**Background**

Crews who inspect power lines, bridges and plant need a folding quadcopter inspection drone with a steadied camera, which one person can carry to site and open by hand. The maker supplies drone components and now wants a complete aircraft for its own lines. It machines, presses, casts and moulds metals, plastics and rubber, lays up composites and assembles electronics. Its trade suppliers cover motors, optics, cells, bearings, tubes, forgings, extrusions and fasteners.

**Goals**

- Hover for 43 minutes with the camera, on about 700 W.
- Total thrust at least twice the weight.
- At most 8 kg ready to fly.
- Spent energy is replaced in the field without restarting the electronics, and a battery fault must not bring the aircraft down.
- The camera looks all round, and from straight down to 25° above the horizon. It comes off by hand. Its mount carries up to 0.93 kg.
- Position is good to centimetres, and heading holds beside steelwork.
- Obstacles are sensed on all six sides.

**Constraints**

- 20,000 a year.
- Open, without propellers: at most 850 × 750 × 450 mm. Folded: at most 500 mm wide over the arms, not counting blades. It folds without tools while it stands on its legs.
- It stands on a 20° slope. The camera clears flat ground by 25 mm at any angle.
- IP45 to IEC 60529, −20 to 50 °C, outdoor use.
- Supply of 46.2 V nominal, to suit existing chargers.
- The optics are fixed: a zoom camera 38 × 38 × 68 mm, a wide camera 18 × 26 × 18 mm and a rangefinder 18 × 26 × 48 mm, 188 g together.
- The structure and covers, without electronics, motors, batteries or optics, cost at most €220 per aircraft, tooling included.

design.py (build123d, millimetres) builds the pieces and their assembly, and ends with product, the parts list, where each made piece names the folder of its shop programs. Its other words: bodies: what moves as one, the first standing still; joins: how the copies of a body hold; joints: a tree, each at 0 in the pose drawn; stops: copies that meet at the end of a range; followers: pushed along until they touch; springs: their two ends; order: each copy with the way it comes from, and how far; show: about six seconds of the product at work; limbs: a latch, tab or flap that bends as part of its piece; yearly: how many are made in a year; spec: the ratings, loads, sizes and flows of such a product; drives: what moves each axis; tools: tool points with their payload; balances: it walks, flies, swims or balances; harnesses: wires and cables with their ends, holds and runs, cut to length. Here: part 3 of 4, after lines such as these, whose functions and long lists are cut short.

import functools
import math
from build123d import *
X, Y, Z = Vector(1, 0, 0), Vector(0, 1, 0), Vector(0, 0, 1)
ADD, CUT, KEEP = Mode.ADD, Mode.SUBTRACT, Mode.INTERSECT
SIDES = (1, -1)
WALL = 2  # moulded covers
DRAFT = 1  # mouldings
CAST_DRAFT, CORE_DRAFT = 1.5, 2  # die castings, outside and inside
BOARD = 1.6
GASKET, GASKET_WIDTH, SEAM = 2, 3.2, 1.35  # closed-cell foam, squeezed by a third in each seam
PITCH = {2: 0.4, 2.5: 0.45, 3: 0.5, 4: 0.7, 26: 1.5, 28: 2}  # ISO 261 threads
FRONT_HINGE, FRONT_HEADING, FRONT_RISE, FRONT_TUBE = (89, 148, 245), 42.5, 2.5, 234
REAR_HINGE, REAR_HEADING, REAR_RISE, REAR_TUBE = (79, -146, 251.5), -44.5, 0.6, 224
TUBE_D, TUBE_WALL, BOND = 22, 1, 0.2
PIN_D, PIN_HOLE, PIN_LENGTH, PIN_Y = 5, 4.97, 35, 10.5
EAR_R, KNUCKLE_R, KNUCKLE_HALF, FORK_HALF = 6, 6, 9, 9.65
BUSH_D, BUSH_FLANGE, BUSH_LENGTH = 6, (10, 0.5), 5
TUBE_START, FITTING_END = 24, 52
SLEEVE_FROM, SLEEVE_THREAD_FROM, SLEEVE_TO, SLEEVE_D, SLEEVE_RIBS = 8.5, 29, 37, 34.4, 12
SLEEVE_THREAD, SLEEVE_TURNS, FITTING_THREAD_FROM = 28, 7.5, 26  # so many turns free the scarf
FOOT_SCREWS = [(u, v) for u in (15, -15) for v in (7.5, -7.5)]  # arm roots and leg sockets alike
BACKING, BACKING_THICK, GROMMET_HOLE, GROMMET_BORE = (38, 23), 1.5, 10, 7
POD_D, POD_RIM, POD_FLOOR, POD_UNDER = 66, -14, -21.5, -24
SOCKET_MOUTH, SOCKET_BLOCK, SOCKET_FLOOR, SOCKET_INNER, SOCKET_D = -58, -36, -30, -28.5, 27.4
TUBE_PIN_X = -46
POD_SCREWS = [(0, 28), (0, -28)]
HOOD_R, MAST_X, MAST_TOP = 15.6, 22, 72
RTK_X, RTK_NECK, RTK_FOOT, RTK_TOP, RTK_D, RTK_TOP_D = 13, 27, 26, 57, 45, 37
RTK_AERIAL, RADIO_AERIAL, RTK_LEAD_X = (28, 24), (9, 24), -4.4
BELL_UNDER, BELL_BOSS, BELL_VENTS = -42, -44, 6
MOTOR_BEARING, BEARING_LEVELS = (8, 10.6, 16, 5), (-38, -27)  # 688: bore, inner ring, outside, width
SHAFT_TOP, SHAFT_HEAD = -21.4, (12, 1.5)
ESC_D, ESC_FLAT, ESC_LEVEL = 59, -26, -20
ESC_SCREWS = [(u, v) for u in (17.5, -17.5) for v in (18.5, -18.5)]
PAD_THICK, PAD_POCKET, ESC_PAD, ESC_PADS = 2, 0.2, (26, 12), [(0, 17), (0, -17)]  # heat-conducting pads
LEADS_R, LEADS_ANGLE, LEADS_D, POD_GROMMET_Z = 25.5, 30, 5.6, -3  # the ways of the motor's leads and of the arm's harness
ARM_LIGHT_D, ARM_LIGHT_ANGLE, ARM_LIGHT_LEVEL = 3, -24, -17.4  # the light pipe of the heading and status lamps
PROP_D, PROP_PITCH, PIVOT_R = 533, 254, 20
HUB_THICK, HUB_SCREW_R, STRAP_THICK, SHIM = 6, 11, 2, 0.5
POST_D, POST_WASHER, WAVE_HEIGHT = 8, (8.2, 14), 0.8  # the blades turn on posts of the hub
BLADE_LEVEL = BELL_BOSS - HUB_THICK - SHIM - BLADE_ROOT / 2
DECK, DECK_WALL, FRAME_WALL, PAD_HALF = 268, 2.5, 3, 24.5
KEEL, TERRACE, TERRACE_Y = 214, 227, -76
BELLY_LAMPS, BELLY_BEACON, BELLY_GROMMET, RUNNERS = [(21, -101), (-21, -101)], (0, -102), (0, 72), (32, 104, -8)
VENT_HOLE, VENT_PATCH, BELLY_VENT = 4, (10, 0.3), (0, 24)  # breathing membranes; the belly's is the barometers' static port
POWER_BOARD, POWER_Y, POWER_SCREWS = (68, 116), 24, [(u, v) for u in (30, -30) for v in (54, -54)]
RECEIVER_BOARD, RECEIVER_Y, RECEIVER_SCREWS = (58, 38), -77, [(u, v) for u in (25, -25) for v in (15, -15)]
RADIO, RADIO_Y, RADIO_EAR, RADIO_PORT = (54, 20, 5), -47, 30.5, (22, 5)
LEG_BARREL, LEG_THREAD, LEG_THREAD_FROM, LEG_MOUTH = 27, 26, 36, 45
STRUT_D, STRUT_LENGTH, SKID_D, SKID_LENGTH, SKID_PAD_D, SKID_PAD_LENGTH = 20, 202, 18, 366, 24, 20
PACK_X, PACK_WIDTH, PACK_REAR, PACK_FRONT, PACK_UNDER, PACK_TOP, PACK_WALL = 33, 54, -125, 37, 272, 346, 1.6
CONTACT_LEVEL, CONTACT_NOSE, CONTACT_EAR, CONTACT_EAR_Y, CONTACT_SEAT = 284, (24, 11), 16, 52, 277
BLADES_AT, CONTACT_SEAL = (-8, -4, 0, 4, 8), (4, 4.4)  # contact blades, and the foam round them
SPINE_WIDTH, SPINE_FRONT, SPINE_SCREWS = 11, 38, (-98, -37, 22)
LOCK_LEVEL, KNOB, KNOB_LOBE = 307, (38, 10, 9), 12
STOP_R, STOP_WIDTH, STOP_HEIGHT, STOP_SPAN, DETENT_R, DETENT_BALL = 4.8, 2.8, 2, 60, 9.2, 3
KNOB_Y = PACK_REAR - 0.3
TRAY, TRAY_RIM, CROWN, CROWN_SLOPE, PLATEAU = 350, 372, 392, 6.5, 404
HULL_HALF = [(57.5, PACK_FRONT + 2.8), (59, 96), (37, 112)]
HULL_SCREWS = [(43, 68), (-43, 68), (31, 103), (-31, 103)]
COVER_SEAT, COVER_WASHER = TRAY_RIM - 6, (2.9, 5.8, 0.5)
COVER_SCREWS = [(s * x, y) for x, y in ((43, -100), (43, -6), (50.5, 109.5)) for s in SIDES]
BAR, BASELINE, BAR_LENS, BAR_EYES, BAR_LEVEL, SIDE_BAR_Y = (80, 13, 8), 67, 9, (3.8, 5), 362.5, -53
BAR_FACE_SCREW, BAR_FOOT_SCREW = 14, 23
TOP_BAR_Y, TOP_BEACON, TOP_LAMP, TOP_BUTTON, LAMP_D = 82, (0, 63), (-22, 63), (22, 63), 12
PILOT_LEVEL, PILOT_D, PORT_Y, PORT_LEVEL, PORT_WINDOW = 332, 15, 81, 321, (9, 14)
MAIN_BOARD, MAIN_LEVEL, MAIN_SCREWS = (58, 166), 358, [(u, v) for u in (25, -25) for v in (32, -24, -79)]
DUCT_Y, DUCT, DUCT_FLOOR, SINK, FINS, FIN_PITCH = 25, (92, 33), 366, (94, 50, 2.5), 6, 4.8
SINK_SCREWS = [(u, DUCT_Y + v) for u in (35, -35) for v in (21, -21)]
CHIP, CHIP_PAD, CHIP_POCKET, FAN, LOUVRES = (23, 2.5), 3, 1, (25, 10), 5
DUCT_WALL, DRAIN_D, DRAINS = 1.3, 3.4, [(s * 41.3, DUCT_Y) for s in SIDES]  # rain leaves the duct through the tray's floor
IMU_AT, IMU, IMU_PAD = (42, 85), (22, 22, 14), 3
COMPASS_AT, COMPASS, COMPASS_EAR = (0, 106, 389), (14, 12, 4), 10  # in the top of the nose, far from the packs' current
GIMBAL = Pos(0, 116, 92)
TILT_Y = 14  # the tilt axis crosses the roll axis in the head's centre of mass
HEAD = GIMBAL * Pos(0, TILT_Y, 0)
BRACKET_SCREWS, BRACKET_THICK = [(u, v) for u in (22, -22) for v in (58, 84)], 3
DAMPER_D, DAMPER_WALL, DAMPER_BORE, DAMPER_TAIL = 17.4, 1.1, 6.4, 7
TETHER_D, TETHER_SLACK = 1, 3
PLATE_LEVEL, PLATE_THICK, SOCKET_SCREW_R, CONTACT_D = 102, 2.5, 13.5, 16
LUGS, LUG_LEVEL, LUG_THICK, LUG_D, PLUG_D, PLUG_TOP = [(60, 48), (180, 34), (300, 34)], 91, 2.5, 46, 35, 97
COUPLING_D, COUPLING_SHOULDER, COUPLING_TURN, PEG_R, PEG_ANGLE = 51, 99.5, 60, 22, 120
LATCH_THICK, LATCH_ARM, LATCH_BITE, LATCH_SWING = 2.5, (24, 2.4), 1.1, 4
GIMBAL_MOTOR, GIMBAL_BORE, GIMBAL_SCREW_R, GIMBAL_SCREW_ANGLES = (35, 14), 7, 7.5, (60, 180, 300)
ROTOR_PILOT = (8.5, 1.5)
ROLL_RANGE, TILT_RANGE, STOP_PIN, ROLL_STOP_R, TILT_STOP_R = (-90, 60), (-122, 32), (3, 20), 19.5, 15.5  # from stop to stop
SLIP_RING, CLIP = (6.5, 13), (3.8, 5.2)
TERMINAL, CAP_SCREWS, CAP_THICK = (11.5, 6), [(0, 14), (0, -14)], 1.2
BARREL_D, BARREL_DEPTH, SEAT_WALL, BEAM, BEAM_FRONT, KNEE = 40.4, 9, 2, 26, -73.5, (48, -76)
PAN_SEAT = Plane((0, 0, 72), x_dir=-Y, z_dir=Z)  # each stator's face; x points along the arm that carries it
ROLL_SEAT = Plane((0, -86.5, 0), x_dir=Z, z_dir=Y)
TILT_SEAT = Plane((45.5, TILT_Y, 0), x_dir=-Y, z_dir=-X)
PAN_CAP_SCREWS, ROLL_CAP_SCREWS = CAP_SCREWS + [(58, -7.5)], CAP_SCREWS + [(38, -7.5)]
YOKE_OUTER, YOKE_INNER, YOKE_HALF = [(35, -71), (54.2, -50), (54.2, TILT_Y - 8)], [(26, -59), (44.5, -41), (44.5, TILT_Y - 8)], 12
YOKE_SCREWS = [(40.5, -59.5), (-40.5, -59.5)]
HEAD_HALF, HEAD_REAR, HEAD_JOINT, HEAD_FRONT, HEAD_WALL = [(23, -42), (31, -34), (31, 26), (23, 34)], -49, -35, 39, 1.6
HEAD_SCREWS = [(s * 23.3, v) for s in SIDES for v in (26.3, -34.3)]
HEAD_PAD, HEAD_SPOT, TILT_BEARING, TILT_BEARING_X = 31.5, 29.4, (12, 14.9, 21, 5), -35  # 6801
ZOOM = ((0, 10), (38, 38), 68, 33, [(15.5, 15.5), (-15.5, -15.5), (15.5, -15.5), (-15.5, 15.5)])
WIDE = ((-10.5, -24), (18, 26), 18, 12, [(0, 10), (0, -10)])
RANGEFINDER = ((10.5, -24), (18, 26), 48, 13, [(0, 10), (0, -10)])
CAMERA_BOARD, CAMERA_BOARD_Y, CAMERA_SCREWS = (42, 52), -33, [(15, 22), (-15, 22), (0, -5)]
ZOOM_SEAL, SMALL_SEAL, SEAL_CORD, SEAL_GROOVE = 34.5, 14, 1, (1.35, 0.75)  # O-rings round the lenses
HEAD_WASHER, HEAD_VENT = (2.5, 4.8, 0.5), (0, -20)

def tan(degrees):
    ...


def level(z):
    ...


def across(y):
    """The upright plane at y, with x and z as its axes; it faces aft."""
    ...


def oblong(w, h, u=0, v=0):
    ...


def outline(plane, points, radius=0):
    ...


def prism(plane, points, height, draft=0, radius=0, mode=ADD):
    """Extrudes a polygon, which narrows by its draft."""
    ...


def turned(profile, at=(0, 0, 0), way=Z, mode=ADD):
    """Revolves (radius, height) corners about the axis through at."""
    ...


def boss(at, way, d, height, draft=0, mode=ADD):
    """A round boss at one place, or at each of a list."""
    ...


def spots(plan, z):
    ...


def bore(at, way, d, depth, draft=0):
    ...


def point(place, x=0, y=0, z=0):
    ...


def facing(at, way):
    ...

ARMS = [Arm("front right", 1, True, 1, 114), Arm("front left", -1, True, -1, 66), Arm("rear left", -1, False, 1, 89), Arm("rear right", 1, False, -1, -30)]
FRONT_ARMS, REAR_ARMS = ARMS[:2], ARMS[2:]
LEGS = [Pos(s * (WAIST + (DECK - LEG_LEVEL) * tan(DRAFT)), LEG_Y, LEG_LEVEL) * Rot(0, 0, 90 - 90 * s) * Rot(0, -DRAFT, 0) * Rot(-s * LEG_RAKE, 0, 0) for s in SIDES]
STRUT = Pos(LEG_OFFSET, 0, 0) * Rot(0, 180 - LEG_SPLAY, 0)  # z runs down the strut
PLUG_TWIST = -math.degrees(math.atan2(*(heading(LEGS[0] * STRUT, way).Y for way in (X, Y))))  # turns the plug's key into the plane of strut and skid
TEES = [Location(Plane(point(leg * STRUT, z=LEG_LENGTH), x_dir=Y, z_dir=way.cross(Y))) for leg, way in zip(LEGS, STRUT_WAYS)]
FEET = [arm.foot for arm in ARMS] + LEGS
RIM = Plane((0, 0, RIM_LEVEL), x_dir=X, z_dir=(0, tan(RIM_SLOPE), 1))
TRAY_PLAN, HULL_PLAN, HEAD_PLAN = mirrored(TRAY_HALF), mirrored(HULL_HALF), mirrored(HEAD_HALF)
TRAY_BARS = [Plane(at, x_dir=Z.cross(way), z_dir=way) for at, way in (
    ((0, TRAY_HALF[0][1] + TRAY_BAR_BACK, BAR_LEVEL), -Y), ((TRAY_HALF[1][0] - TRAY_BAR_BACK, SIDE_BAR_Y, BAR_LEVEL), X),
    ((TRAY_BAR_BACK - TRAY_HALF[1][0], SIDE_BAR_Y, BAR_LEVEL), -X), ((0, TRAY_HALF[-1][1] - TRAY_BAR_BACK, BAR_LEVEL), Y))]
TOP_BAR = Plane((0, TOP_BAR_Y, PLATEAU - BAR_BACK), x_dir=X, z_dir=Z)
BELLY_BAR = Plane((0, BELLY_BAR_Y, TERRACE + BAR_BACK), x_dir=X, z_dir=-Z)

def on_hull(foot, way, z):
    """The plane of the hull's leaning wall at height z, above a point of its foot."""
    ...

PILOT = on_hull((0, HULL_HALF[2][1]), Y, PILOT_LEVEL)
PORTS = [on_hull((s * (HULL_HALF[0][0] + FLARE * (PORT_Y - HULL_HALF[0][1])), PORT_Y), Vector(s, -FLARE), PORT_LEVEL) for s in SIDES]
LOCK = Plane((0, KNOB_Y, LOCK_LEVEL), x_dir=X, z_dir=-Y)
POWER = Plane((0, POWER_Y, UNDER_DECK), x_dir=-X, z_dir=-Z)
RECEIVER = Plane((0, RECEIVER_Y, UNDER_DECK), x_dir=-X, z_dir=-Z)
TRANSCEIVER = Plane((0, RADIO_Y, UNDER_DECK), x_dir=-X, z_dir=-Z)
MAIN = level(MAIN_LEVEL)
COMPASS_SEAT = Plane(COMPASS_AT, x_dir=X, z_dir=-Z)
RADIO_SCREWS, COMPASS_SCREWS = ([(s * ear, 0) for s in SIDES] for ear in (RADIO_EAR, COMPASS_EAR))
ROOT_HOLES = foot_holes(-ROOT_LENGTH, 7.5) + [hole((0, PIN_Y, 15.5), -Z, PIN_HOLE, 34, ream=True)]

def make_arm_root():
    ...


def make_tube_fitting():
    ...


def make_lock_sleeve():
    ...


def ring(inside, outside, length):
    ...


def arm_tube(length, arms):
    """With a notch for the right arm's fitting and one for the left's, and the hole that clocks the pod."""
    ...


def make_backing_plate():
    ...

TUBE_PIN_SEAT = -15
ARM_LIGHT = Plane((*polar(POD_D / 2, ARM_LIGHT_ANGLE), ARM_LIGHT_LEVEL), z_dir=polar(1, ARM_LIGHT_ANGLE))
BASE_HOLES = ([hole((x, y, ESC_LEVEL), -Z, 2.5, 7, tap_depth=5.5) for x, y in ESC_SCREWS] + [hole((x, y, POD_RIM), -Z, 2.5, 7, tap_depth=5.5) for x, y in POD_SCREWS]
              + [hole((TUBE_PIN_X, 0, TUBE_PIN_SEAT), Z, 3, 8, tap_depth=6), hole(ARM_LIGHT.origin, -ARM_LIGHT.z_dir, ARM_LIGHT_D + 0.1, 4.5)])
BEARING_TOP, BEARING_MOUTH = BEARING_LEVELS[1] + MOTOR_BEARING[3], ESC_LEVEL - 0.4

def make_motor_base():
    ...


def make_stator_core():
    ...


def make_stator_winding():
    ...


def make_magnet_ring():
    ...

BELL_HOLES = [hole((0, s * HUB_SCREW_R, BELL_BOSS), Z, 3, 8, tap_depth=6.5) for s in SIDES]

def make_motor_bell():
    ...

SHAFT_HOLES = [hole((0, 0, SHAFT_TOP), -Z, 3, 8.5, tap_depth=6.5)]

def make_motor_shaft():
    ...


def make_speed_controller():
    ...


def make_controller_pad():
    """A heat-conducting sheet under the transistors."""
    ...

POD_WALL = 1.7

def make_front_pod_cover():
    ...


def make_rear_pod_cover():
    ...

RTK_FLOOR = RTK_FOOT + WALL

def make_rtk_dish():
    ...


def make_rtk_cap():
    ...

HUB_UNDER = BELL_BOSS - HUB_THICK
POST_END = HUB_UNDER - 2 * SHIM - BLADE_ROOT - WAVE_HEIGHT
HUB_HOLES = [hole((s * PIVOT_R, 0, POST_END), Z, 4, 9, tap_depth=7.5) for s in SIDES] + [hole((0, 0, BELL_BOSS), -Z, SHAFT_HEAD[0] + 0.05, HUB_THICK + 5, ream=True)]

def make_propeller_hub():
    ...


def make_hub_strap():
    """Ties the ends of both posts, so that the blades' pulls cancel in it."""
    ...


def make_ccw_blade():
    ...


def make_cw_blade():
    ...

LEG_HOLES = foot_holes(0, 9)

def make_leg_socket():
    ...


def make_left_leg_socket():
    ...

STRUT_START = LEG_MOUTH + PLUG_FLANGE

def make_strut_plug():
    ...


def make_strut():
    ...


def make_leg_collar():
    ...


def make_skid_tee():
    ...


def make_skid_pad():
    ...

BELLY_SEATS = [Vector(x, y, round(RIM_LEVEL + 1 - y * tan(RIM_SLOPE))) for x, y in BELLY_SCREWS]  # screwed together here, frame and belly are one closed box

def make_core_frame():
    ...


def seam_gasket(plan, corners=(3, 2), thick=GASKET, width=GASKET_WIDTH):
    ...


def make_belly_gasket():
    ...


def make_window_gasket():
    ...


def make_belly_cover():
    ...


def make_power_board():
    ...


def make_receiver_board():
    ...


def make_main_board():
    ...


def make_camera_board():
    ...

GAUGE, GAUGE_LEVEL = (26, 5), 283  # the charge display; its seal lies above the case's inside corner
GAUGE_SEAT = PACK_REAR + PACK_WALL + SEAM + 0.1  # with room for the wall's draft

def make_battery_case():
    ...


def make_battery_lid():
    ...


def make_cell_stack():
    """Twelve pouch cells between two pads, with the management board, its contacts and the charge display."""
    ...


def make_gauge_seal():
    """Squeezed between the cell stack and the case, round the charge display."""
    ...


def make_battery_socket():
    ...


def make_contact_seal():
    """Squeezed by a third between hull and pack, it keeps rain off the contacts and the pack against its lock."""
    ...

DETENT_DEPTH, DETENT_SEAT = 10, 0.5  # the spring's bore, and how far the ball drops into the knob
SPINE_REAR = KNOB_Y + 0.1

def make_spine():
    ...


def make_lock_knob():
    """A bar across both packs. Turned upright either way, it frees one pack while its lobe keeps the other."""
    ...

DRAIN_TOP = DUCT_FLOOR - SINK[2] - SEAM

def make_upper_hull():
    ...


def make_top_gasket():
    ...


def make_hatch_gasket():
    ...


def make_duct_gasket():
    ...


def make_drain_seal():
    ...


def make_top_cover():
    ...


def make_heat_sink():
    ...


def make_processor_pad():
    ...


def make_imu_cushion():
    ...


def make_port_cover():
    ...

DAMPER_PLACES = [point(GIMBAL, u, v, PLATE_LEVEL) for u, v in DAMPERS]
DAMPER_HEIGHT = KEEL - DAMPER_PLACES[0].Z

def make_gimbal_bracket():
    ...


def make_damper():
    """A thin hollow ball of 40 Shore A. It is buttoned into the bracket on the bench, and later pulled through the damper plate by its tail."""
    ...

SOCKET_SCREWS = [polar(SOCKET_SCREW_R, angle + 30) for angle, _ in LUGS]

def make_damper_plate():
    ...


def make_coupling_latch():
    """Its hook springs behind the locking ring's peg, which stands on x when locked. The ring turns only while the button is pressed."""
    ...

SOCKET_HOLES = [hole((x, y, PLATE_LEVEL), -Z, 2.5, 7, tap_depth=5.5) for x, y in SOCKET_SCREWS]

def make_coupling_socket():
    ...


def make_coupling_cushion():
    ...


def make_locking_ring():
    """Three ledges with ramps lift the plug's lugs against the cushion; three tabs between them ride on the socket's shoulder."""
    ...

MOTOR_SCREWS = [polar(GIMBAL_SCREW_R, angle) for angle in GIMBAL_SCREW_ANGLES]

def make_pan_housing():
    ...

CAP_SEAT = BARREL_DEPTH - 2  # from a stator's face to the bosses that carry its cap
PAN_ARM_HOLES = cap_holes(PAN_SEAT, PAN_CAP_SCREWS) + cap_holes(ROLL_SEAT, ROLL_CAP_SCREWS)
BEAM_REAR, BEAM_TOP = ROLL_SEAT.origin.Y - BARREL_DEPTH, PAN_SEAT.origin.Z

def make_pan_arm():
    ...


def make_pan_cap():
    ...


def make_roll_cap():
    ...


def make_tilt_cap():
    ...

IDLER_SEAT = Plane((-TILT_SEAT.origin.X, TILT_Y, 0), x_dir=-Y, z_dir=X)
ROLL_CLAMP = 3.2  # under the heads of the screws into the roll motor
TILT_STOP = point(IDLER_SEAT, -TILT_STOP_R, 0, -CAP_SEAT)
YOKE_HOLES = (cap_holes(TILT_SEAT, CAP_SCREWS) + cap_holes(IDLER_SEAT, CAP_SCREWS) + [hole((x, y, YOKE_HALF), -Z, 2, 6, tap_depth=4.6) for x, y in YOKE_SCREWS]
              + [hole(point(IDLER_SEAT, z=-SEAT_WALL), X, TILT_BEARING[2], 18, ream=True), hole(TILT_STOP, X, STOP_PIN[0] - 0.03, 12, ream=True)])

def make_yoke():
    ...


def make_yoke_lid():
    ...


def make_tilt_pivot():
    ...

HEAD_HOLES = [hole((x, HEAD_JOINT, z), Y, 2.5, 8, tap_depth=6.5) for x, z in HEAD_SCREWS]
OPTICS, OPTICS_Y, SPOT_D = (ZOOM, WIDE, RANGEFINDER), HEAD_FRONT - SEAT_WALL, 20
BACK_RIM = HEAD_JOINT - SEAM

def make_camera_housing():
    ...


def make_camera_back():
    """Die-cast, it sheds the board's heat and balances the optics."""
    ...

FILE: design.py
def make_camera_gasket():
    return seam_gasket(HEAD_PLAN, (4.5, 1.8), width=2.7)


# ---------------------------------------------------------------- bought parts

def block(w, h, height, radius=0.5):
    with BuildPart() as piece:
        prism(level(0), oblong(w, h), height, radius=radius)
    return piece.part


def stepped(start, *steps, inside=0):
    """A round part from (diameter, length) steps up z."""
    with BuildPart() as piece:
        for d, length in steps:
            boss((0, 0, start), Z, d, length)
            start += length
        if inside:
            Hole(inside / 2)
    return piece.part


def with_hexagon(part, top, key, depth):
    with BuildPart() as screw:
        add(part)
        chamfer(screw.edges().sort_by(Axis.Z)[-1], 0.3)
        with BuildSketch(level(top)):
            RegularPolygon(key / 2, 6, major_radius=False)
        extrude(amount=-depth, mode=CUT)
    return screw.part


@functools.cache
def cap_screw(d, length):
    """ISO 4762."""
    head, key = {2: (3.8, 1.5), 2.5: (4.5, 2), 3: (5.5, 2.5)}[d]
    return with_hexagon(stepped(-length, (d, length), (head, d)), d, key, d / 2)


def button_screw(length, d=3):
    """ISO 7380."""
    head, height, key = {3: (5.7, 1.65, 2), 4: (7.6, 2.2, 2.5)}[d]
    with BuildPart() as screw:
        turned([(0, -length), (d / 2, -length), (d / 2, 0), (head / 2, 0), (head / 2, 0.3), (0.4 * head, height * 2 / 3), (0.23 * head, height), (0, height)])
        with BuildSketch(level(height)):
            RegularPolygon(key / 2, 6, major_radius=False)
        extrude(amount=-d / 3, mode=CUT)
    return screw.part


@functools.cache
def tapping_screw(d, length):
    head, height = {2.2: (4.2, 1.8), 2.9: (5.5, 2.4)}[d]
    with BuildPart() as screw:
        turned([(0, -length), (0.1 * d, -length), (d / 2, 0.8 * d - length), (d / 2, 0), (head / 2, 0), (head / 2, 0.58 * height), (head / 3, height), (0, height)])
        for size in ((d, 0.5), (0.5, d)):
            prism(level(height), oblong(*size), -height / 2, mode=CUT)
    return screw.part


def shoulder_screw(d, length, thread, thread_length, head, height):
    return with_hexagon(stepped(-thread_length, (thread, thread_length), (d, length), (head, height)), length + height, d / 2, height * 0.6)


def bearing_ring(size, outer):
    """One ring of a ball bearing."""
    inside, land, outside, width = size
    back, face = (outside / 2, land / 2 + 0.05) if outer else (inside / 2, land / 2)
    with BuildPart() as piece:
        turned([(back, 0), (back, width), (face, width), (face, 0.7 * width), (face - 0.5, width / 2), (face, 0.3 * width), (face, 0)])
    return piece.part


def grommet(hole_d, inside, panel):
    return stepped(-panel - 2, (hole_d + 4, 2), (hole_d, panel), (hole_d + 4, 2), inside=inside)


def make_cable_clip():
    inside, outside = CLIP
    with BuildPart() as clip:
        prism(level(0), oblong(6, 8), 0.6, radius=1)
        boss((-2, 0, outside / 2), X, outside - 0.1, 4)
        bore((-3, 0, outside / 2), X, inside, 6)
        prism(across(0), oblong(4, 1, 0, outside / 2), -outside, mode=CUT)
    return clip.part


def dowel(d, length):
    """ISO 2338."""
    with BuildPart() as pin:
        boss((0, 0, 0), Z, d, length)
        chamfer(pin.edges().filter_by(GeomType.CIRCLE), d / 10)
    return pin.part


def o_ring(inside):
    with BuildPart() as seal:
        Torus((inside + SEAL_CORD) / 2, SEAL_CORD / 2)
    return seal.part


def make_tether():
    """A slack loop of wire rope through a damper and round both its eyes, closed by a crimped sleeve."""
    width, height = DAMPER_D / 2 + 2.5, DAMPER_HEIGHT + DAMPER_TAIL + 2 + 2 * TETHER_SLACK
    middle = (DAMPER_HEIGHT + 2 - DAMPER_TAIL) / 2
    loop = outline(Plane.XZ, oblong(width, height, width / 2, middle), 4).outer_wire()
    with BuildPart() as tether:
        with BuildSketch(Plane(loop @ 0, z_dir=loop % 0)):
            Circle(TETHER_D / 2)
        sweep(path=loop)
        boss((width, 0, middle - 3), Z, 3, 6)
    return tether.part


def make_light_pipe():
    with BuildPart() as pipe:
        turned([(0, -3.1), (ARM_LIGHT_D / 2, -3.1), (ARM_LIGHT_D / 2, 0), (2.2, 0), (2.2, 1.6), (0, 1.6)])
        fillet(pipe.edges().sort_by(Axis.Z)[-1], 1.3)
    return pipe.part


def eared_case(size, screws):
    with BuildPart() as case:
        prism(level(0), oblong(*size[:2]), size[2], radius=1.5)
        prism(level(0), oblong(2 * screws[0][0] + 6, 7), BOARD, radius=2)
        bore(spots(screws, 0), Z, 2.5, BOARD)
    return case.part


def make_video_radio():
    with BuildPart() as radio:
        add(eared_case(RADIO, RADIO_SCREWS))
        with BuildSketch(level(RADIO[2])), GridLocations(3.5, 1, 9, 1):
            Rectangle(1, RADIO[1])
        extrude(amount=5)
    return radio.part


def make_detent_ball():
    with BuildPart() as ball:
        Sphere(DETENT_BALL / 2)
    return ball.part


SPRING = dict(wire=0.4, outer=3, active_coils=7, free_length=10, fitted_length=round(SPINE_REAR + DETENT_DEPTH - (KNOB_Y - DETENT_SEAT + DETENT_BALL), 2))


def make_detent_spring():
    return ring(SPRING["outer"] - 2 * SPRING["wire"], SPRING["outer"], SPRING["fitted_length"])


def make_sensor_bar():
    """Two cameras and the two eyes of an infrared range sensor on one stiff bar."""
    with BuildPart() as bar:
        prism(level(0), oblong(*BAR[:2]), -BAR[2], radius=4)
        for s in SIDES:
            for u, d in ((BASELINE / 2, BAR_LENS), BAR_EYES):
                turned([(0, 0), (d / 2, 0), (d / 2, 3.8), (d / 2 - 0.8, 3.8), (d / 2 - 1.2, 3.2), (0, 3.6)], (s * u, 0, 0))
            bore((s * BAR_FACE_SCREW, 0, 0), -Z, 5.4, BAR[2] - WALL)
            bore((s * BAR_FACE_SCREW, 0, 0), -Z, 2.5, BAR[2])
            bore((s * BAR_FOOT_SCREW, BAR[1] / 2, -BAR[2] / 2), -Y, 5.4, BAR[1] - WALL)
            bore((s * BAR_FOOT_SCREW, BAR[1] / 2, -BAR[2] / 2), -Y, 2.5, BAR[1])
    return bar.part


def panel_lamp(height):
    """A lamp or button that is bonded in from behind; the cover's outside lies at z = 0."""
    r = LAMP_D / 2
    with BuildPart() as lamp:
        turned([(0, -WALL - 4), (r + 2, -WALL - 4), (r + 2, -WALL), (r, -WALL), (r, height), (0, height)])
        fillet(lamp.edges().sort_by(Axis.Z)[-1], height * 0.8)
    return lamp.part


def make_pilot_camera():
    with BuildPart() as camera:
        prism(level(-WALL), oblong(22, 22), -12, radius=2)
        turned([(0, -WALL), (PILOT_D / 2, -WALL), (PILOT_D / 2, 4), (PILOT_D / 2 - 1.5, 4), (PILOT_D / 2 - 2, 3.2), (3, 4.4), (0, 4.8)])
    return camera.part


def make_port_socket():
    with BuildPart() as socket:
        prism(level(-WALL), oblong(15, 20), -9, radius=1)
        prism(level(-WALL), oblong(2.6, 8.4), -6.5, radius=1.2, mode=CUT)  # USB-C
    return socket.part


def make_fan():
    size, depth = FAN
    with BuildPart() as fan:
        prism(level(-depth / 2), oblong(size, size), depth, radius=2)
        bore((0, 0, -depth / 2), Z, 22.6, depth)
        bore(spots(oblong(20, 20), -depth / 2), Z, 2.8, depth)
        boss((0, 0, -depth / 2), Z, 14, depth - 1)
        prism(level(-depth / 2), oblong(size - 1, 1.5), 1.2)
        for k in range(5):
            with Locations(Rot(0, 0, 72 * k) * Pos(8, 0, 0.5) * Rot(40, 0, 0)):
                Box(5, 7, 0.6)
    return fan.part


def lens_seal(module):
    """Where a module's O-ring lies, on the floor of its groove."""
    (x, z), *_ = module
    return facing((x, OPTICS_Y - SEAL_GROOVE[1] + SEAL_CORD / 2, z), Y)


def optic(module):
    """A camera or rangefinder behind the head's front wall."""
    (x, z), body, length, lens, screws = module
    with BuildPart() as unit:
        prism(across(OPTICS_Y), oblong(*body, x, z), length, radius=2.5)
        turned([(0, 0), (lens / 2 - 0.1, 0), (lens / 2 - 0.1, 2.6), (lens / 2 - 1.5, 2.6), (lens / 4, 0.8), (0, 1.6)], (x, OPTICS_Y, z), Y)
        turned(oblong(*SEAL_GROOVE, ((ZOOM_SEAL if module is ZOOM else SMALL_SEAL) + SEAL_CORD) / 2, -SEAL_GROOVE[1] / 2), (x, OPTICS_Y, z), Y, CUT)
        for u, v in screws:
            bore((x + u, OPTICS_Y, z + v), -Y, 2, 4.5)
        if module is ZOOM:
            for u, v in CAMERA_SCREWS:
                boss((u, CAMERA_BOARD_Y, v), Y, 5, OPTICS_Y - length - CAMERA_BOARD_Y)
                bore((u, CAMERA_BOARD_Y, v), Y, 2.5, 5.5)
    return unit.part


def make_gimbal_stator():
    d, height = GIMBAL_MOTOR
    with BuildPart() as stator:
        turned([(GIMBAL_BORE / 2 + 1.05, 0), (d / 2, 0), (d / 2, 4.2), (d / 2 - 2.2, 4.2), (d / 2 - 2.2, height - 4.3), (GIMBAL_BORE / 2 + 1.05, height - 4.3)])
        prism(level(0), oblong(4, 5.6, *TERMINAL), -6.6, radius=0.8)  # JST SH socket
        for u, v in MOTOR_SCREWS:
            bore((u, v, 0), Z, 2.5, 4)
    return stator.part


def make_gimbal_rotor():
    (d, height), pilot = GIMBAL_MOTOR, ROTOR_PILOT[0] / 2 - 0.01
    with BuildPart() as rotor:
        turned([(GIMBAL_BORE / 2, 0.5), (GIMBAL_BORE / 2 + 1, 0.5), (GIMBAL_BORE / 2 + 1, height - 4.2), (d / 2 - 1.9, height - 4.2), (d / 2 - 1.9, 4.6), (d / 2, 4.6),
                (d / 2, height - 0.6), (d / 2 - 0.6, height), (pilot, height), (pilot, height + ROTOR_PILOT[1] - 0.3), (pilot - 0.3, height + ROTOR_PILOT[1]), (GIMBAL_BORE / 2, height + ROTOR_PILOT[1])])
        for u, v in MOTOR_SCREWS:
            bore((u, v, height), -Z, 2.5, 3.7)
    return rotor.part


# ---------------------------------------------------------------- where the copies stand

FLIP, ALONG_X, HOME = Rot(180, 0, 0), Rot(0, 90, 0), [Location()]
PODS, HINGES, ROTORS = [arm.pod for arm in ARMS], [arm.hinge for arm in ARMS], [arm.rotor for arm in ARMS]
PIVOTS = [rotor * Rot(0, 0, turn) * Pos(PIVOT_R, 0, 0) for rotor in ROTORS for turn in (0, 180)]
STRUTS = [leg * STRUT * Rot(0, 0, 90 - 90 * s + s * PLUG_TWIST) for leg, s in zip(LEGS, SIDES)]
RTKS = [arm.pod * Pos(RTK_X, 0, 0) for arm in REAR_ARMS]
BACKINGS = [foot * Location(Plane((-FRAME_WALL, 0, 0), x_dir=Y, z_dir=-X)) for foot in FEET]
PACKS = [Pos(s * PACK_X, 0, 0) for s in SIDES]
BARS = [Location(bar) for bar in TRAY_BARS + [TOP_BAR, BELLY_BAR]]
SEATS = [GIMBAL * Location(seat) for seat in (PAN_SEAT, ROLL_SEAT, TILT_SEAT)]
TILT_CAPS = [SEATS[2], GIMBAL * Location(IDLER_SEAT)]
AERIALS = [arm.pod * (Pos(MAST_X, 0, MAST_TOP - POD_WALL) if arm.front else Pos(RTK_X + 5.6, 0, RTK_FOOT)) * FLIP for arm in ARMS]
CAMERA = HEAD * Location(across(CAMERA_BOARD_Y))
LATCH = GIMBAL * Pos(0, 0, PLATE_LEVEL + PLATE_THICK) * Rot(0, 0, PEG_ANGLE)
BACK_SCREWS = [HEAD * facing((x, BACK_RIM - 1, z), -Y) for x, z in HEAD_SCREWS]
DETENT = facing((0, SPINE_REAR + DETENT_DEPTH, LOCK_LEVEL - DETENT_R), -Y)
STRAP_LEVEL = POST_END - STRAP_THICK
RETAINER = 1  # thickness
POD_GROMMETS = [pod * facing((SOCKET_FLOOR, 0, POD_GROMMET_Z), -X) for pod in PODS]
# the loom's clips on both sides of the roll and tilt axes; x runs along the wires
CLIPS = {key: (host, GIMBAL * Location(Plane(at, x_dir=along, z_dir=normal))) for key, host, at, along, normal in (
    ("post", "Pan arm-1", (10.58, -88, 41), -Z, (-1, -tan(2.4), 0)), ("crossbar", "Yoke-1", (20, -68.88, 0), -X, (0, 1, tan(CAST_DRAFT))),
    ("cheek", "Yoke-1", (52.11, -33, 1), -Y, (-1, 0, tan(CAST_DRAFT))), ("head", "Camera housing-1", (29.22, TILT_Y + HEAD_JOINT + 10, 0), (tan(DRAFT), -1, 0), (-1, -tan(DRAFT), 0)))}


def each(frames, *places):
    return [Location(frame) * place for frame in frames for place in places]


def lifted(frames, *heights):
    return each(frames, *(Pos(0, 0, z) for z in heights))


def pattern(frames, spots, z, turn=Location()):
    return each(frames, *(Pos(u, v, z) * turn for u, v in spots))


def copies(piece, places):
    return [Location(place) * piece for place in places]


if __name__ == "__main__":
    assembly = Compound(children=[
        Location() * make_core_frame(),  # Core frame-1
        Location() * make_belly_cover(),  # Belly cover-1

        Location(RIM.offset(-GASKET)) * make_belly_gasket(),  # Belly gasket-1
        Location() * make_spine(),  # Spine-1
        Location() * make_upper_hull(),  # Upper hull-1
        Pos(0, 0, DECK) * make_hatch_gasket(),  # Hatch gasket-1
        Pos(0, 0, TRAY_RIM) * make_top_gasket(),  # Top gasket-1
        Location() * make_top_cover(),  # Top cover-1
        *copies(tapping_screw(2.9, 9.5), [Pos(0, y, DECK - DECK_WALL) * FLIP for y in SPINE_SCREWS] + [Pos(0, y, TRAY + WALL) for y in SPINE_SCREWS]),  # Spine screw
        *copies(tapping_screw(2.9, 9.5), pattern(HOME, HULL_SCREWS, DECK + WALL)),  # Hull screw
        *copies(tapping_screw(2.9, 9.5), pattern(HOME, COVER_SCREWS, COVER_SEAT + WALL + COVER_WASHER[2])),  # Cover screw
        *copies(ring(*COVER_WASHER), pattern(HOME, COVER_SCREWS, COVER_SEAT + WALL)),  # Cover washer
        *copies(tapping_screw(2.9, 9.5), [Pos(seat) * FLIP * Pos(0, 0, WALL + COVER_WASHER[2]) for seat in BELLY_SEATS]),  # Belly screw
        *copies(ring(*COVER_WASHER), [Pos(seat) * FLIP * Pos(0, 0, WALL) for seat in BELLY_SEATS]),  # Belly washer
        *copies(stepped(0, VENT_PATCH), [Pos(*BELLY_VENT, KEEL + WALL), HEAD * facing((HEAD_VENT[0], HEAD_REAR + WALL, HEAD_VENT[1]), Y)]),  # Vent membrane
        *copies(make_battery_case(), PACKS),  # Battery case
        *copies(make_battery_lid(), PACKS),  # Battery lid
        *copies(make_cell_stack(), PACKS),  # Battery cells
        *copies(make_gauge_seal(), each(PACKS, Pos(0, 0, GAUGE_LEVEL) * Location(across(GAUGE_SEAT)))),  # Gauge seal
        *copies(make_battery_socket(), PACKS),  # Pack socket
        *copies(make_contact_seal(), [on_hull((s * PACK_X, HULL_HALF[0][1]), -Y, CONTACT_LEVEL).offset(-CONTACT_SEAL[0] / 6) for s in SIDES]),  # Contact seal
        *copies(tapping_screw(2.2, 6.5), pattern(PACKS, [(s * CONTACT_EAR, CONTACT_EAR_Y) for s in SIDES], CONTACT_SEAT + WALL)),  # Pack socket screw
        Location(LOCK) * make_lock_knob(),  # Lock knob-1
        facing((0, SPINE_REAR, LOCK_LEVEL), -Y) * stepped(-6, (4, 6), inside=3),  # Lock insert-1
        facing((0, SPINE_REAR, LOCK_LEVEL), -Y) * shoulder_screw(4, 6, 3, 7, 7, 3),  # Lock pivot-1
        DETENT * make_detent_spring(),  # Detent spring-1
        DETENT * Pos(0, 0, SPRING["fitted_length"] + DETENT_BALL / 2) * make_detent_ball(),  # Detent ball-1
        Location(POWER) * make_power_board(),  # Power board-1
        Location(RECEIVER) * make_receiver_board(),  # Receiver board-1
        Location(MAIN) * make_main_board(),  # Main board-1
        *copies(tapping_screw(2.2, 6.5), pattern([POWER], POWER_SCREWS, BOARD) + pattern([RECEIVER], RECEIVER_SCREWS, BOARD) + pattern([MAIN], MAIN_SCREWS, BOARD)),  # Board screw
        Location(TRANSCEIVER) * make_video_radio(),  # Video radio-1
        Location(COMPASS_SEAT) * eared_case(COMPASS, COMPASS_SCREWS),  # Compass-1
        *copies(tapping_screw(2.2, 6.5), pattern([TRANSCEIVER], RADIO_SCREWS, BOARD) + pattern([COMPASS_SEAT], COMPASS_SCREWS, BOARD)),  # Module screw
        Pos(0, DUCT_Y, MAIN_LEVEL + BOARD) * block(CHIP[0], *CHIP),  # Vision processor-1
        Pos(0, DUCT_Y, MAIN_LEVEL + BOARD + CHIP[1]) * make_processor_pad(),  # Processor thermal pad-1
        Location() * make_heat_sink(),  # Heat sink-1
        Pos(0, 0, DUCT_FLOOR) * make_duct_gasket(),  # Duct gasket-1
        *copies(make_drain_seal(), spots(DRAINS, DRAIN_TOP)),  # Drain seal
        *copies(tapping_screw(2.2, 9.5), pattern(HOME, SINK_SCREWS, DUCT_FLOOR - SINK[2], FLIP)),  # Heat sink screw
        Pos(0, DUCT_Y, DUCT_FLOOR + FAN[0] / 2) * ALONG_X * make_fan(),  # Fan-1
        Pos(*IMU_AT, DECK + WALL) * make_imu_cushion(),  # Inertial cushion-1
        Pos(*IMU_AT, DECK + WALL + IMU_PAD) * block(*IMU, 2),  # Inertial module-1
        *copies(make_sensor_bar(), BARS),  # Stereo camera bar
        *copies(make_window_gasket(), BARS),  # Window gasket
        *copies(tapping_screw(2.2, 6.5), each(BARS[:4], *(facing((s * BAR_FOOT_SCREW, WALL - BAR[1] / 2, -BAR[2] / 2), Y) for s in SIDES))
                + pattern(BARS[4:], [(s * BAR_FACE_SCREW, 0) for s in SIDES], -BAR[2], FLIP)),  # Bar screw
        Location(PILOT) * make_pilot_camera(),  # Pilot camera-1
        *copies(panel_lamp(5), [Pos(*TOP_BEACON, PLATEAU), Pos(*BELLY_BEACON, TERRACE) * FLIP]),  # Beacon
        *copies(panel_lamp(0.8), [Pos(*TOP_LAMP, PLATEAU)] + pattern(HOME, BELLY_LAMPS, TERRACE, FLIP)),  # Auxiliary lamp
        Pos(*TOP_BUTTON, PLATEAU) * panel_lamp(1.5),  # Power button-1
        *copies(make_port_socket(), PORTS),  # Port socket
        *copies(make_port_cover(), PORTS),  # Port cover
        *copies(make_arm_root(), HINGES),  # Arm root
        *copies(make_backing_plate(), BACKINGS),  # Backing plate
        *copies(button_screw(8), pattern(BACKINGS, FOOT_SCREWS, BACKING_THICK)),  # Root screw with thread lock
        *copies(grommet(GROMMET_HOLE, GROMMET_BORE, BACKING_THICK), lifted(BACKINGS[:4], BACKING_THICK) + POD_GROMMETS),  # Arm grommet
        *copies(make_tube_fitting(), HINGES),  # Tube fitting
        *copies(stepped(BUSH_FLANGE[1] - BUSH_LENGTH, (BUSH_D, BUSH_LENGTH - BUSH_FLANGE[1]), BUSH_FLANGE, inside=PIN_D + 0.04), each(HINGES, *(facing((0, PIN_Y, s * KNUCKLE_HALF), Z * s) for s in SIDES))),  # Hinge bush
        *copies(dowel(PIN_D, PIN_LENGTH), each(HINGES, Pos(0, PIN_Y, -PIN_LENGTH / 2))),  # Hinge pin
        *copies(make_lock_sleeve(), each(HINGES, ALONG_X)),  # Lock sleeve
        *copies(arm_tube(FRONT_TUBE, FRONT_ARMS), [arm.axis * Pos(TUBE_START, 0, 0) for arm in FRONT_ARMS]),  # Front arm tube
        *copies(arm_tube(REAR_TUBE, REAR_ARMS), [arm.axis * Pos(TUBE_START, 0, 0) for arm in REAR_ARMS]),  # Rear arm tube
        *copies(make_motor_base(), PODS),  # Motor base
        *copies(button_screw(5), pattern(PODS, [(TUBE_PIN_X, 0)], TUBE_PIN_SEAT, FLIP)),  # Tube screw with thread lock
        *copies(bearing_ring(MOTOR_BEARING, True), lifted(PODS, *BEARING_LEVELS)),  # Motor bearing outer
        *copies(bearing_ring(MOTOR_BEARING, False), lifted(PODS, *BEARING_LEVELS)),  # Motor bearing inner
        *copies(make_stator_core(), PODS),  # Motor stator
        *copies(make_stator_winding(), PODS),  # Stator winding
        *copies(make_magnet_ring(), ROTORS),  # Magnet ring
        *copies(make_motor_bell(), ROTORS),  # Motor bell
        *copies(make_motor_shaft(), ROTORS),  # Motor shaft
        *copies(ring(8.1, 10.6, SHAFT_TOP - BEARING_TOP), lifted(ROTORS, BEARING_TOP)),  # Preload wave washer
        *copies(ring(3.1, 10.6, RETAINER), lifted(ROTORS, SHAFT_TOP)),  # Shaft retainer
        *copies(button_screw(6), lifted(ROTORS, SHAFT_TOP + RETAINER)),  # Retainer screw with thread lock
        *copies(make_speed_controller(), lifted(PODS, ESC_LEVEL)),  # Speed controller
        *copies(make_controller_pad(), pattern(PODS, ESC_PADS, POD_FLOOR - PAD_POCKET)),  # Controller thermal pad
        *copies(cap_screw(2.5, 5), pattern(PODS, ESC_SCREWS, ESC_LEVEL + BOARD)),  # Controller screw
        *copies(make_light_pipe(), each(PODS, Location(ARM_LIGHT))),  # Arm light
        *copies(make_front_pod_cover(), PODS[:2]),  # Front pod cover
        *copies(make_rear_pod_cover(), PODS[2:]),  # Rear pod cover
        *copies(cap_screw(2.5, 6), pattern(PODS, POD_SCREWS, POD_RIM + 1.6)),  # Pod screw
        *copies(stepped(0, RADIO_AERIAL), AERIALS),  # Radio antenna
        *copies(make_rtk_dish(), RTKS),  # RTK dish
        *copies(stepped(0, RTK_AERIAL), lifted(RTKS, RTK_FLOOR)),  # RTK antenna
        *copies(make_rtk_cap(), RTKS),  # RTK cap
        *copies(make_propeller_hub(), ROTORS),  # Propeller hub
        *copies(button_screw(8), pattern(ROTORS, [(0, s * HUB_SCREW_R) for s in SIDES], BELL_BOSS - 3.2, FLIP)),  # Hub screw with thread lock
        *copies(make_ccw_blade(), lifted(PIVOTS[0:2] + PIVOTS[4:6], BLADE_LEVEL)),  # CCW propeller blade
        *copies(make_cw_blade(), lifted(PIVOTS[2:4] + PIVOTS[6:8], BLADE_LEVEL)),  # CW propeller blade
        *copies(ring(*POST_WASHER, SHIM), lifted(PIVOTS, HUB_UNDER - SHIM, POST_END + WAVE_HEIGHT)),  # Friction washer
        *copies(make_hub_strap(), lifted(ROTORS, STRAP_LEVEL)),  # Hub strap
        *copies(ring(*POST_WASHER, WAVE_HEIGHT), lifted(PIVOTS, POST_END)),  # Pivot wave washer
        *copies(button_screw(8, 4), each(PIVOTS, Pos(0, 0, STRAP_LEVEL) * FLIP)),  # Pivot screw with thread lock
        LEGS[0] * make_leg_socket(),  # Leg socket-1
        LEGS[1] * make_left_leg_socket(),  # Left leg socket-1
        *copies(make_strut_plug(), STRUTS),  # Strut plug
        *copies(make_leg_collar(), STRUTS),  # Leg collar
        *copies(make_strut(), lifted(STRUTS, STRUT_START)),  # Strut
        *copies(make_skid_tee(), TEES),  # Skid tee
        *copies(ring(SKID_D - 2 * TUBE_WALL, SKID_D, SKID_LENGTH), each(TEES, facing((-SKID_LENGTH / 2, 0, 0), X))),  # Skid
        *copies(make_skid_pad(), each(TEES, *(facing((s * SKID_LENGTH / 2, 0, 0), X * -s) for s in SIDES))),  # Skid pad
        Location() * make_gimbal_bracket(),  # Gimbal bracket-1
        *copies(stepped(-6, (4, 6), inside=3), pattern(HOME, BRACKET_SCREWS, KEEL, FLIP)),  # Bracket insert
        *copies(button_screw(8), pattern(HOME, BRACKET_SCREWS, KEEL - BRACKET_THICK, FLIP)),  # Bracket screw
        Pos(*BELLY_GROMMET, KEEL + WALL) * grommet(8, 3, WALL),  # Belly grommet-1
        *copies(make_damper(), DAMPER_PLACES),  # Damper
        *copies(make_tether(), [Pos(at) * Rot(0, 0, 90 - 45 * s) for at, s in zip(DAMPER_PLACES[::2], SIDES)]),  # Safety tether
        GIMBAL * make_damper_plate(),  # Damper plate-1
        GIMBAL * make_coupling_socket(),  # Coupling socket-1
        LATCH * make_coupling_latch(),  # Coupling latch-1
        *copies(cap_screw(2.5, 8), pattern([LATCH], SOCKET_SCREWS, LATCH_THICK)),  # Coupling screw with thread lock
        GIMBAL * make_locking_ring(),  # Locking ring-1
        GIMBAL * Pos(0, 0, PLUG_TOP + SEAM - GASKET) * make_coupling_cushion(),  # Coupling cushion-1
        GIMBAL * stepped(PLUG_TOP, (CONTACT_D, PLATE_LEVEL + PLATE_THICK - PLUG_TOP), (CONTACT_D + 4, 7.5)),  # Contact block-1
        GIMBAL * stepped(PLUG_TOP - BOARD, (30, BOARD)),  # Contact disc-1
        SEATS[0] * stepped(-SEAT_WALL - 0.5, (10, 0.5), (7.9, SEAT_WALL), SLIP_RING),  # Slip ring body-1
        SEATS[0] * stepped(SLIP_RING[1], (3, PLUG_TOP - BOARD - BEAM_TOP - SLIP_RING[1])),  # Slip ring shaft-1
        GIMBAL * make_pan_housing(),  # Pan housing-1
        *copies(make_gimbal_stator(), SEATS),  # Gimbal motor stator
        *copies(make_gimbal_rotor(), SEATS),  # Gimbal motor rotor
        *copies(cap_screw(2.5, 5), pattern(SEATS, MOTOR_SCREWS, -SEAT_WALL, FLIP)),  # Gimbal stator screw with thread lock
        *copies(cap_screw(2.5, 5), pattern(SEATS[:1], MOTOR_SCREWS, GIMBAL_MOTOR[1] + SEAT_WALL)),  # Pan screw with thread lock
        *copies(cap_screw(2.5, 6), pattern(SEATS[1:2], MOTOR_SCREWS, GIMBAL_MOTOR[1] + ROLL_CLAMP)),  # Roll screw with thread lock
        *copies(cap_screw(2.5, 5), pattern(SEATS[2:], MOTOR_SCREWS, GIMBAL_MOTOR[1] + HEAD_PAD - HEAD_SPOT)),  # Tilt screw with thread lock
        GIMBAL * make_pan_arm(),  # Pan arm-1
        GIMBAL * make_pan_cap(),  # Pan cap-1
        GIMBAL * make_roll_cap(),  # Roll cap-1
        *copies(cap_screw(2, 5), pattern(SEATS[:1], PAN_CAP_SCREWS, -CAP_SEAT - CAP_THICK, FLIP) + pattern(SEATS[1:2], ROLL_CAP_SCREWS, -CAP_SEAT - CAP_THICK, FLIP)),  # Arm cap screw
        GIMBAL * make_yoke(),  # Yoke-1
        *copies(make_cable_clip(), [place for _, place in CLIPS.values()]),  # Cable clip
        GIMBAL * make_yoke_lid(),  # Yoke lid-1
        *copies(make_tilt_cap(), TILT_CAPS),  # Tilt cap
        *copies(cap_screw(2, 5), pattern(TILT_CAPS, CAP_SCREWS, -CAP_SEAT - CAP_THICK, FLIP) + pattern([GIMBAL], YOKE_SCREWS, YOKE_HALF + CAP_THICK)),  # Yoke screw
        HEAD * ALONG_X * make_tilt_pivot(),  # Tilt pivot-1
        GIMBAL * facing(TILT_STOP, X) * dowel(*STOP_PIN),  # Tilt stop pin-1
        HEAD * facing((TILT_BEARING_X, 0, 0), X) * bearing_ring(TILT_BEARING, False),  # Tilt bearing inner-1
        HEAD * facing((TILT_BEARING_X, 0, 0), X) * bearing_ring(TILT_BEARING, True),  # Tilt bearing outer-1
        HEAD * make_camera_housing(),  # Camera housing-1
        HEAD * make_camera_back(),  # Camera back-1
        HEAD * Location(across(HEAD_JOINT)) * make_camera_gasket(),  # Camera gasket-1
        *copies(ring(*HEAD_WASHER), BACK_SCREWS),  # Camera back washer
        *copies(cap_screw(2.5, 8), lifted(BACK_SCREWS, HEAD_WASHER[2])),  # Camera back screw
        HEAD * optic(ZOOM),  # Zoom camera-1
        HEAD * optic(WIDE),  # Wide camera-1
        HEAD * optic(RANGEFINDER),  # Rangefinder-1
        HEAD * lens_seal(ZOOM) * o_ring(ZOOM_SEAL),  # Zoom seal-1
        *copies(o_ring(SMALL_SEAL), [HEAD * lens_seal(module) for module in OPTICS[1:]]),  # Lens seal
        *copies(cap_screw(2, 5), each([HEAD], *(facing((x + u, HEAD_FRONT, z + v), Y) for (x, z), *_, screws in OPTICS for u, v in screws))),  # Optics screw
        CAMERA * make_camera_board(),  # Gimbal board-1
        *copies(cap_screw(2.5, 5), pattern([CAMERA], CAMERA_SCREWS, BOARD)),  # Gimbal board screw
    ])


# ---------------------------------------------------------------- pieces

GREY, DARK, BLACK, PAINT, CARBON = "#4a4d50 plastic", "#333538 plastic", "black plastic", "#3e4043 paint", "#28292b plastic"
NYLON, CAST = "PA6-GF30", "aluminium A380"


def thread(male, d, start, end):
    return {"male": male, "d": d, "pitch": PITCH[d], "from": list(start), "to": list(end)}


def tapped(holes):
    return [thread(False, h["d"], h["at"], h["at"] + h["along"] * h["tap_depth"]) for h in holes if "tap_depth" in h]


def made(material, finish, **more):
    return {"material": material, "finish": finish, **more}


def bought(name, material=None, finish=None, grams=None, **more):
    return {"bought": name, **{key: value for key, value in dict(material=material, finish=finish, grams=grams).items() if value}, **more}


def screw(name):
    """Machine screws that aren't named with thread lock have a nylon patch, which spares polycarbonate and boards"""
    return bought(name, "stainless steel", "blackened steel")


def carbon_tube(d, length, ends=""):
    return bought(f"carbon fibre tube {d} x {TUBE_WALL}, roll-wrapped, cut to {length}{ends}", "carbon fibre", CARBON, round(0.00155 * math.pi * (d - TUBE_WALL) * TUBE_WALL * length))


def optic_threads(module):
    (x, z), *_, screws = module
    return [thread(False, 2, (x + u, OPTICS_Y, z + v), (x + u, OPTICS_Y - 4.5, z + v)) for u, v in screws]


OUTRUNNER = "frameless brushless outrunner motor 6009, 130 KV, 48 V 700 W, sensorless, 24 slots 28 poles"
GIMBAL_DRIVE = "brushless gimbal servo motor 35 x 14, hollow shaft 7, 0.08 N m at 6 W, 10 to 16 V, with two bearings, magnetic encoder and CAN driver"
PIECES = {
    "Core frame": made(NYLON, GREY), "Belly cover": made(NYLON, DARK), "Spine": made(NYLON, GREY), "Upper hull": made("PC", GREY), "Top cover": made("PC", GREY),
    **{name: made("foam", "black rubber") for name in ("Belly gasket", "Top gasket", "Hatch gasket", "Duct gasket", "Window gasket", "Drain seal", "Contact seal", "Coupling cushion", "Gauge seal", "Camera gasket")},
    "Port cover": made("silicone", "#4a4d50 rubber"),
    **{name: screw("TAPPING 2.9x9.5") for name in ("Spine screw", "Hull screw", "Cover screw", "Belly screw")},
    **{name: screw("TAPPING 2.2x6.5") for name in ("Pack socket screw", "Board screw", "Bar screw", "Module screw")}, "Heat sink screw": screw("TAPPING 2.2x9.5"),
    **{name: bought("sealing washer 2.9 x 5.8 x 0.5, nylon", "PA6", BLACK, 0.02) for name in ("Cover washer", "Belly washer")},
    "Camera back washer": bought("sealing washer 2.5 x 4.8 x 0.5, nylon", "PA6", BLACK, 0.01), "Vent membrane": bought("self-adhesive vent membrane 10 on a polyester carrier, IP67", "PET", "white plastic", 0.03),
    "Battery case": made("PC V0", GREY), "Battery lid": made("PC V0", GREY),
    "Battery cells": bought("lithium-polymer battery 12S, pouch cells, 46.2 V 5.935 Ah 274 Wh, with protection board, thermistor, heater, gauge and contacts", "lithium cells", "#2f6f5a plastic", 1270),
    "Pack socket": bought("blade socket, 5 poles, 60 V 40 A, with leads", "PA6 and copper", BLACK, 12),
    "Lock knob": made(NYLON, BLACK), "Lock insert": bought("INSERT M3x6"), "Bracket insert": bought("INSERT M3x6"),
    "Lock pivot": bought("shoulder screw 4 x 6, M3, stainless, thread lock", "stainless steel", "blackened steel", 1.7, threads=[thread(True, 3, (0, 0, 0), (0, 0, -7))]),
    "Detent spring": made("stainless steel 304", "stainless steel"), "Detent ball": bought("BALL 3", "stainless steel"),
    **{name: made("FR4", "green plastic") for name in ("Power board", "Receiver board", "Main board", "Speed controller", "Gimbal board")},
    "Vision processor": bought("vision processor with stacked memory, BGA 23 x 23, 6 W", "silicon and epoxy", "nickel", 4),
    "Processor thermal pad": made("silicone", "#d9a0a0 rubber"), "Controller thermal pad": made("silicone", "#d9a0a0 rubber"), "Heat sink": made(CAST, "aluminium"),
    "Fan": bought("axial fan 25 x 25 x 10, 5 V 0.5 W, IP55", "PBT", BLACK, 7), "Inertial cushion": made("foam", "black rubber"),
    "Inertial module": bought("inertial module with two IMUs and two barometers, 5 V 0.3 W", "aluminium", "aluminium", 22),
    "Compass": bought("compass module with two magnetometers, 5 V 0.1 W", "plastic", BLACK, 2),
    "Video radio": bought("video and data radio module 2.4 and 5.8 GHz, 40 Mbit/s, USB 2.0 and UART, four U.FL sockets, finned case, 5 V 2.5 W", "aluminium", "aluminium", 15),
    "Stereo camera bar": bought("stereo camera and infrared range sensor module, 67 baseline, sealed, 5 V 1 W", "magnesium and glass", "#0c0d12 plastic", 14),
    "Pilot camera": bought("camera module 145 degrees, sealed, 5 V 1 W", "plastic and glass", "#0c0d12 plastic", 12),
    "Beacon": bought("LED beacon 12, with driver, 5 V 1 W", "PC", "#e8e8d8 plastic", 2.5), "Auxiliary lamp": bought("LED lamp 12, with driver, 5 V 1 W", "PC", "#b8bcc0 plastic", 2),
    "Power button": bought("sealed push button 12, 5 V 50 mA", "PC", BLACK, 2), "Port socket": bought("USB-C panel socket, sealed, with lead", "PA6 and steel", BLACK, 4),
    "Arm root": made(CAST, PAINT, threads=tapped(ROOT_HOLES)), "Backing plate": made("aluminium 6061-T6", "aluminium"),
    **{name: screw("ISO7380 M3x8") for name in ("Root screw with thread lock", "Hub screw with thread lock", "Bracket screw")},
    "Tube screw with thread lock": screw("ISO7380 M3x5"), "Retainer screw with thread lock": screw("ISO7380 M3x6"),
    "Arm grommet": bought("rubber grommet for a 10 mm hole, 10 x 7, 1.5 mm panel", "rubber EPDM", "black rubber", 0.6, flexible=True),
    "Cable clip": bought("self-adhesive cable clip 4", "PA6", BLACK, 0.1),
    "Belly grommet": bought("rubber grommet for an 8 mm hole, 8 x 3, 2 mm panel", "rubber EPDM", "black rubber", 0.5, flexible=True),
    "Tube fitting": made(CAST, PAINT, threads=[thread(True, SLEEVE_THREAD, (FITTING_THREAD_FROM, 0, 0), (FITTING_END, 0, 0))]),
    "Hinge bush": bought("flanged plain bush 5 x 6 x 5, flange 10, plastic", "filled pa6 with solid lubricant", "dark grey plastic", 0.2),
    "Hinge pin": bought("ISO2338 5x35", "stainless steel"),
    "Lock sleeve": made(NYLON, GREY, threads=[thread(False, SLEEVE_THREAD, (0, 0, SLEEVE_THREAD_FROM), (0, 0, SLEEVE_TO))]),
    "Front arm tube": carbon_tube(TUBE_D, FRONT_TUBE, ", notched and drilled"), "Rear arm tube": carbon_tube(TUBE_D, REAR_TUBE, ", notched and drilled"),
    "Strut": carbon_tube(STRUT_D, STRUT_LENGTH, ", notched"), "Skid": carbon_tube(SKID_D, SKID_LENGTH),
    "Motor base": made(CAST, PAINT, threads=tapped(BASE_HOLES)), "Motor bearing outer": bought("BEARING 688"), "Motor bearing inner": bought("BEARING 688"),
    "Motor stator": bought(OUTRUNNER, "electrical steel", "#2f4a3a paint", 82), "Stator winding": bought(OUTRUNNER, "copper", "copper", 42), "Magnet ring": bought(OUTRUNNER, "steel and NdFeB", "#232426 paint", 44),
    "Motor bell": made(CAST, "#232426 paint", threads=tapped(BELL_HOLES)), "Motor shaft": made("stainless steel 420", "stainless steel", threads=tapped(SHAFT_HOLES)),
    "Preload wave washer": bought("wave spring washer 10.6 x 8.1, 15 N", "stainless spring steel", "stainless steel", 0.1),
    "Shaft retainer": bought("shaft end washer 3.1 x 10.6 x 1", "stainless steel", "stainless steel", 0.6),
    **{name: screw("ISO4762 M2.5x5") for name in ("Controller screw", "Gimbal stator screw with thread lock", "Pan screw with thread lock", "Tilt screw with thread lock", "Gimbal board screw")},
    **{name: screw("ISO4762 M2.5x6") for name in ("Pod screw", "Roll screw with thread lock")},
    **{name: screw("ISO4762 M2.5x8") for name in ("Coupling screw with thread lock", "Camera back screw")},
    **{name: screw("ISO4762 M2x5") for name in ("Arm cap screw", "Yoke screw", "Optics screw")},
    **{name: made("PC", GREY) for name in ("Front pod cover", "Rear pod cover", "RTK dish", "RTK cap")},
    "Arm light": bought("panel light pipe 3, domed", "PC", "clear", 0.05),
    "Radio antenna": bought("antenna 2.4 and 5.8 GHz, 9 x 24, with coax lead", "plastic and copper", BLACK, 3),
    "RTK antenna": bought("GNSS helix antenna 28 x 24, active, with coax lead", "plastic and copper", "copper", 12),
    "Propeller hub": made(CAST, "#232426 paint", threads=tapped(HUB_HOLES)), "CCW propeller blade": made(NYLON, "#202123 plastic"), "CW propeller blade": made(NYLON, "#202123 plastic"),
    "Friction washer": bought("ptfe washer 8.2 x 14 x 0.5", "PTFE", "white plastic", 0.1), "Hub strap": made("aluminium 5052-H32", "black anodised aluminium"),
    "Pivot wave washer": bought("wave spring washer 14 x 8.2, 1.5 free, 80 N at 0.8", "stainless spring steel", "stainless steel", 0.2), "Pivot screw with thread lock": screw("ISO7380 M4x8"),
    **{name: made(CAST, PAINT, threads=tapped(LEG_HOLES) + [thread(True, LEG_THREAD, point(STRUT, z=LEG_THREAD_FROM), point(STRUT, z=LEG_MOUTH))]) for name in ("Leg socket", "Left leg socket")},
    "Strut plug": made(NYLON, BLACK), "Leg collar": made(NYLON, GREY, threads=[thread(False, LEG_THREAD, (0, 0, LEG_THREAD_FROM + 1), (0, 0, STRUT_START))]),
    "Skid tee": made(NYLON, DARK), "Skid pad": made("rubber EPDM", "#333538 rubber"),
    "Gimbal bracket": made(CAST, PAINT), "Damper": made("silicone", "black rubber"), "Damper plate": made("aluminium 5052-H32", "black anodised aluminium"),
    "Coupling socket": made(CAST, PAINT, threads=tapped(SOCKET_HOLES)), "Locking ring": made(CAST, PAINT), "Coupling latch": made(NYLON, BLACK),
    "Safety tether": bought("coated stainless wire rope 1, with crimp sleeve, 400 N", "stainless steel", BLACK, 0.5),
    "Contact block": bought("spring-pin connector, 7 poles, 3 A, for USB 2.0, with potted solder cups", "PA6 and brass", BLACK, 4), "Contact disc": bought("target disc for spring pins, 7 poles, 4 A", "FR4", "gold", 3),
    **{name: bought("capsule slip ring 6.5, 7 ways, 2 A, with leads and a screened USB 2.0 pair", "plastic and gold", BLACK, grams) for name, grams in (("Slip ring body", 1.5), ("Slip ring shaft", 0.3))},

    "Pan housing": made(CAST, PAINT), "Pan arm": made(CAST, PAINT, threads=tapped(PAN_ARM_HOLES)), "Yoke": made(CAST, PAINT, threads=tapped(YOKE_HOLES)),
    "Gimbal motor stator": bought(GIMBAL_DRIVE, "aluminium, steel and copper", "black paint", 32, threads=[thread(False, 2.5, (u, v, 0), (u, v, 4)) for u, v in MOTOR_SCREWS]),
    "Gimbal motor rotor": bought(GIMBAL_DRIVE, "aluminium and NdFeB", PAINT, 20, threads=[thread(False, 2.5, (u, v, GIMBAL_MOTOR[1]), (u, v, GIMBAL_MOTOR[1] - 3.7)) for u, v in MOTOR_SCREWS]),
    **{name: made("PC", GREY) for name in ("Pan cap", "Roll cap", "Tilt cap", "Yoke lid")}, "Camera back": made(CAST, PAINT), "Tilt stop pin": bought("ISO2338 3x20", "stainless steel"),
    **{name: bought(f"O-ring {inside} x {SEAL_CORD}", "rubber EPDM", "black rubber", 0.1) for name, inside in (("Zoom seal", ZOOM_SEAL), ("Lens seal", SMALL_SEAL))},
    "Tilt pivot": made("aluminium 6061-T6", "black anodised aluminium"), "Tilt bearing inner": bought("BEARING 6801"), "Tilt bearing outer": bought("BEARING 6801"),
    "Camera housing": made(CAST, PAINT, threads=tapped(HEAD_HOLES)),
    "Zoom camera": bought("zoom camera block 20 MP 23x, sealed front, 5 V 3 W", "plastic and glass", "#0c0d12 plastic", 150,
                          threads=optic_threads(ZOOM) + [thread(False, 2.5, (u, CAMERA_BOARD_Y, v), (u, CAMERA_BOARD_Y + 5.5, v)) for u, v in CAMERA_SCREWS]),
    "Wide camera": bought("wide camera module 12 MP, sealed front, 5 V 1 W", "plastic and glass", "#0c0d12 plastic", 14, threads=optic_threads(WIDE)),
    "Rangefinder": bought("laser rangefinder module 1200 m, sealed front, 5 V 1 W", "plastic and glass", "#0c0d12 plastic", 24, threads=optic_threads(RANGEFINDER)),
}
for title, entry in PIECES.items():
    if "bought" not in entry:
        entry["folder"] = title.lower().replace(" ", "_")


# ---------------------------------------------------------------- bodies, joints and order of assembly

def some(name, count, lot=1):
    """The names of the lot-th set of count copies."""
    return [f"{name}-{(lot - 1) * count + k + 1}" for k in range(count)]


def put(names, way=None, travel=30, **more):
    return {"put": [names] if isinstance(names, str) else names, **({"from": list(way), "travel": travel} if way else {}), **more}


def group(name, *steps):
    return {"group": name, "steps": list(steps)}
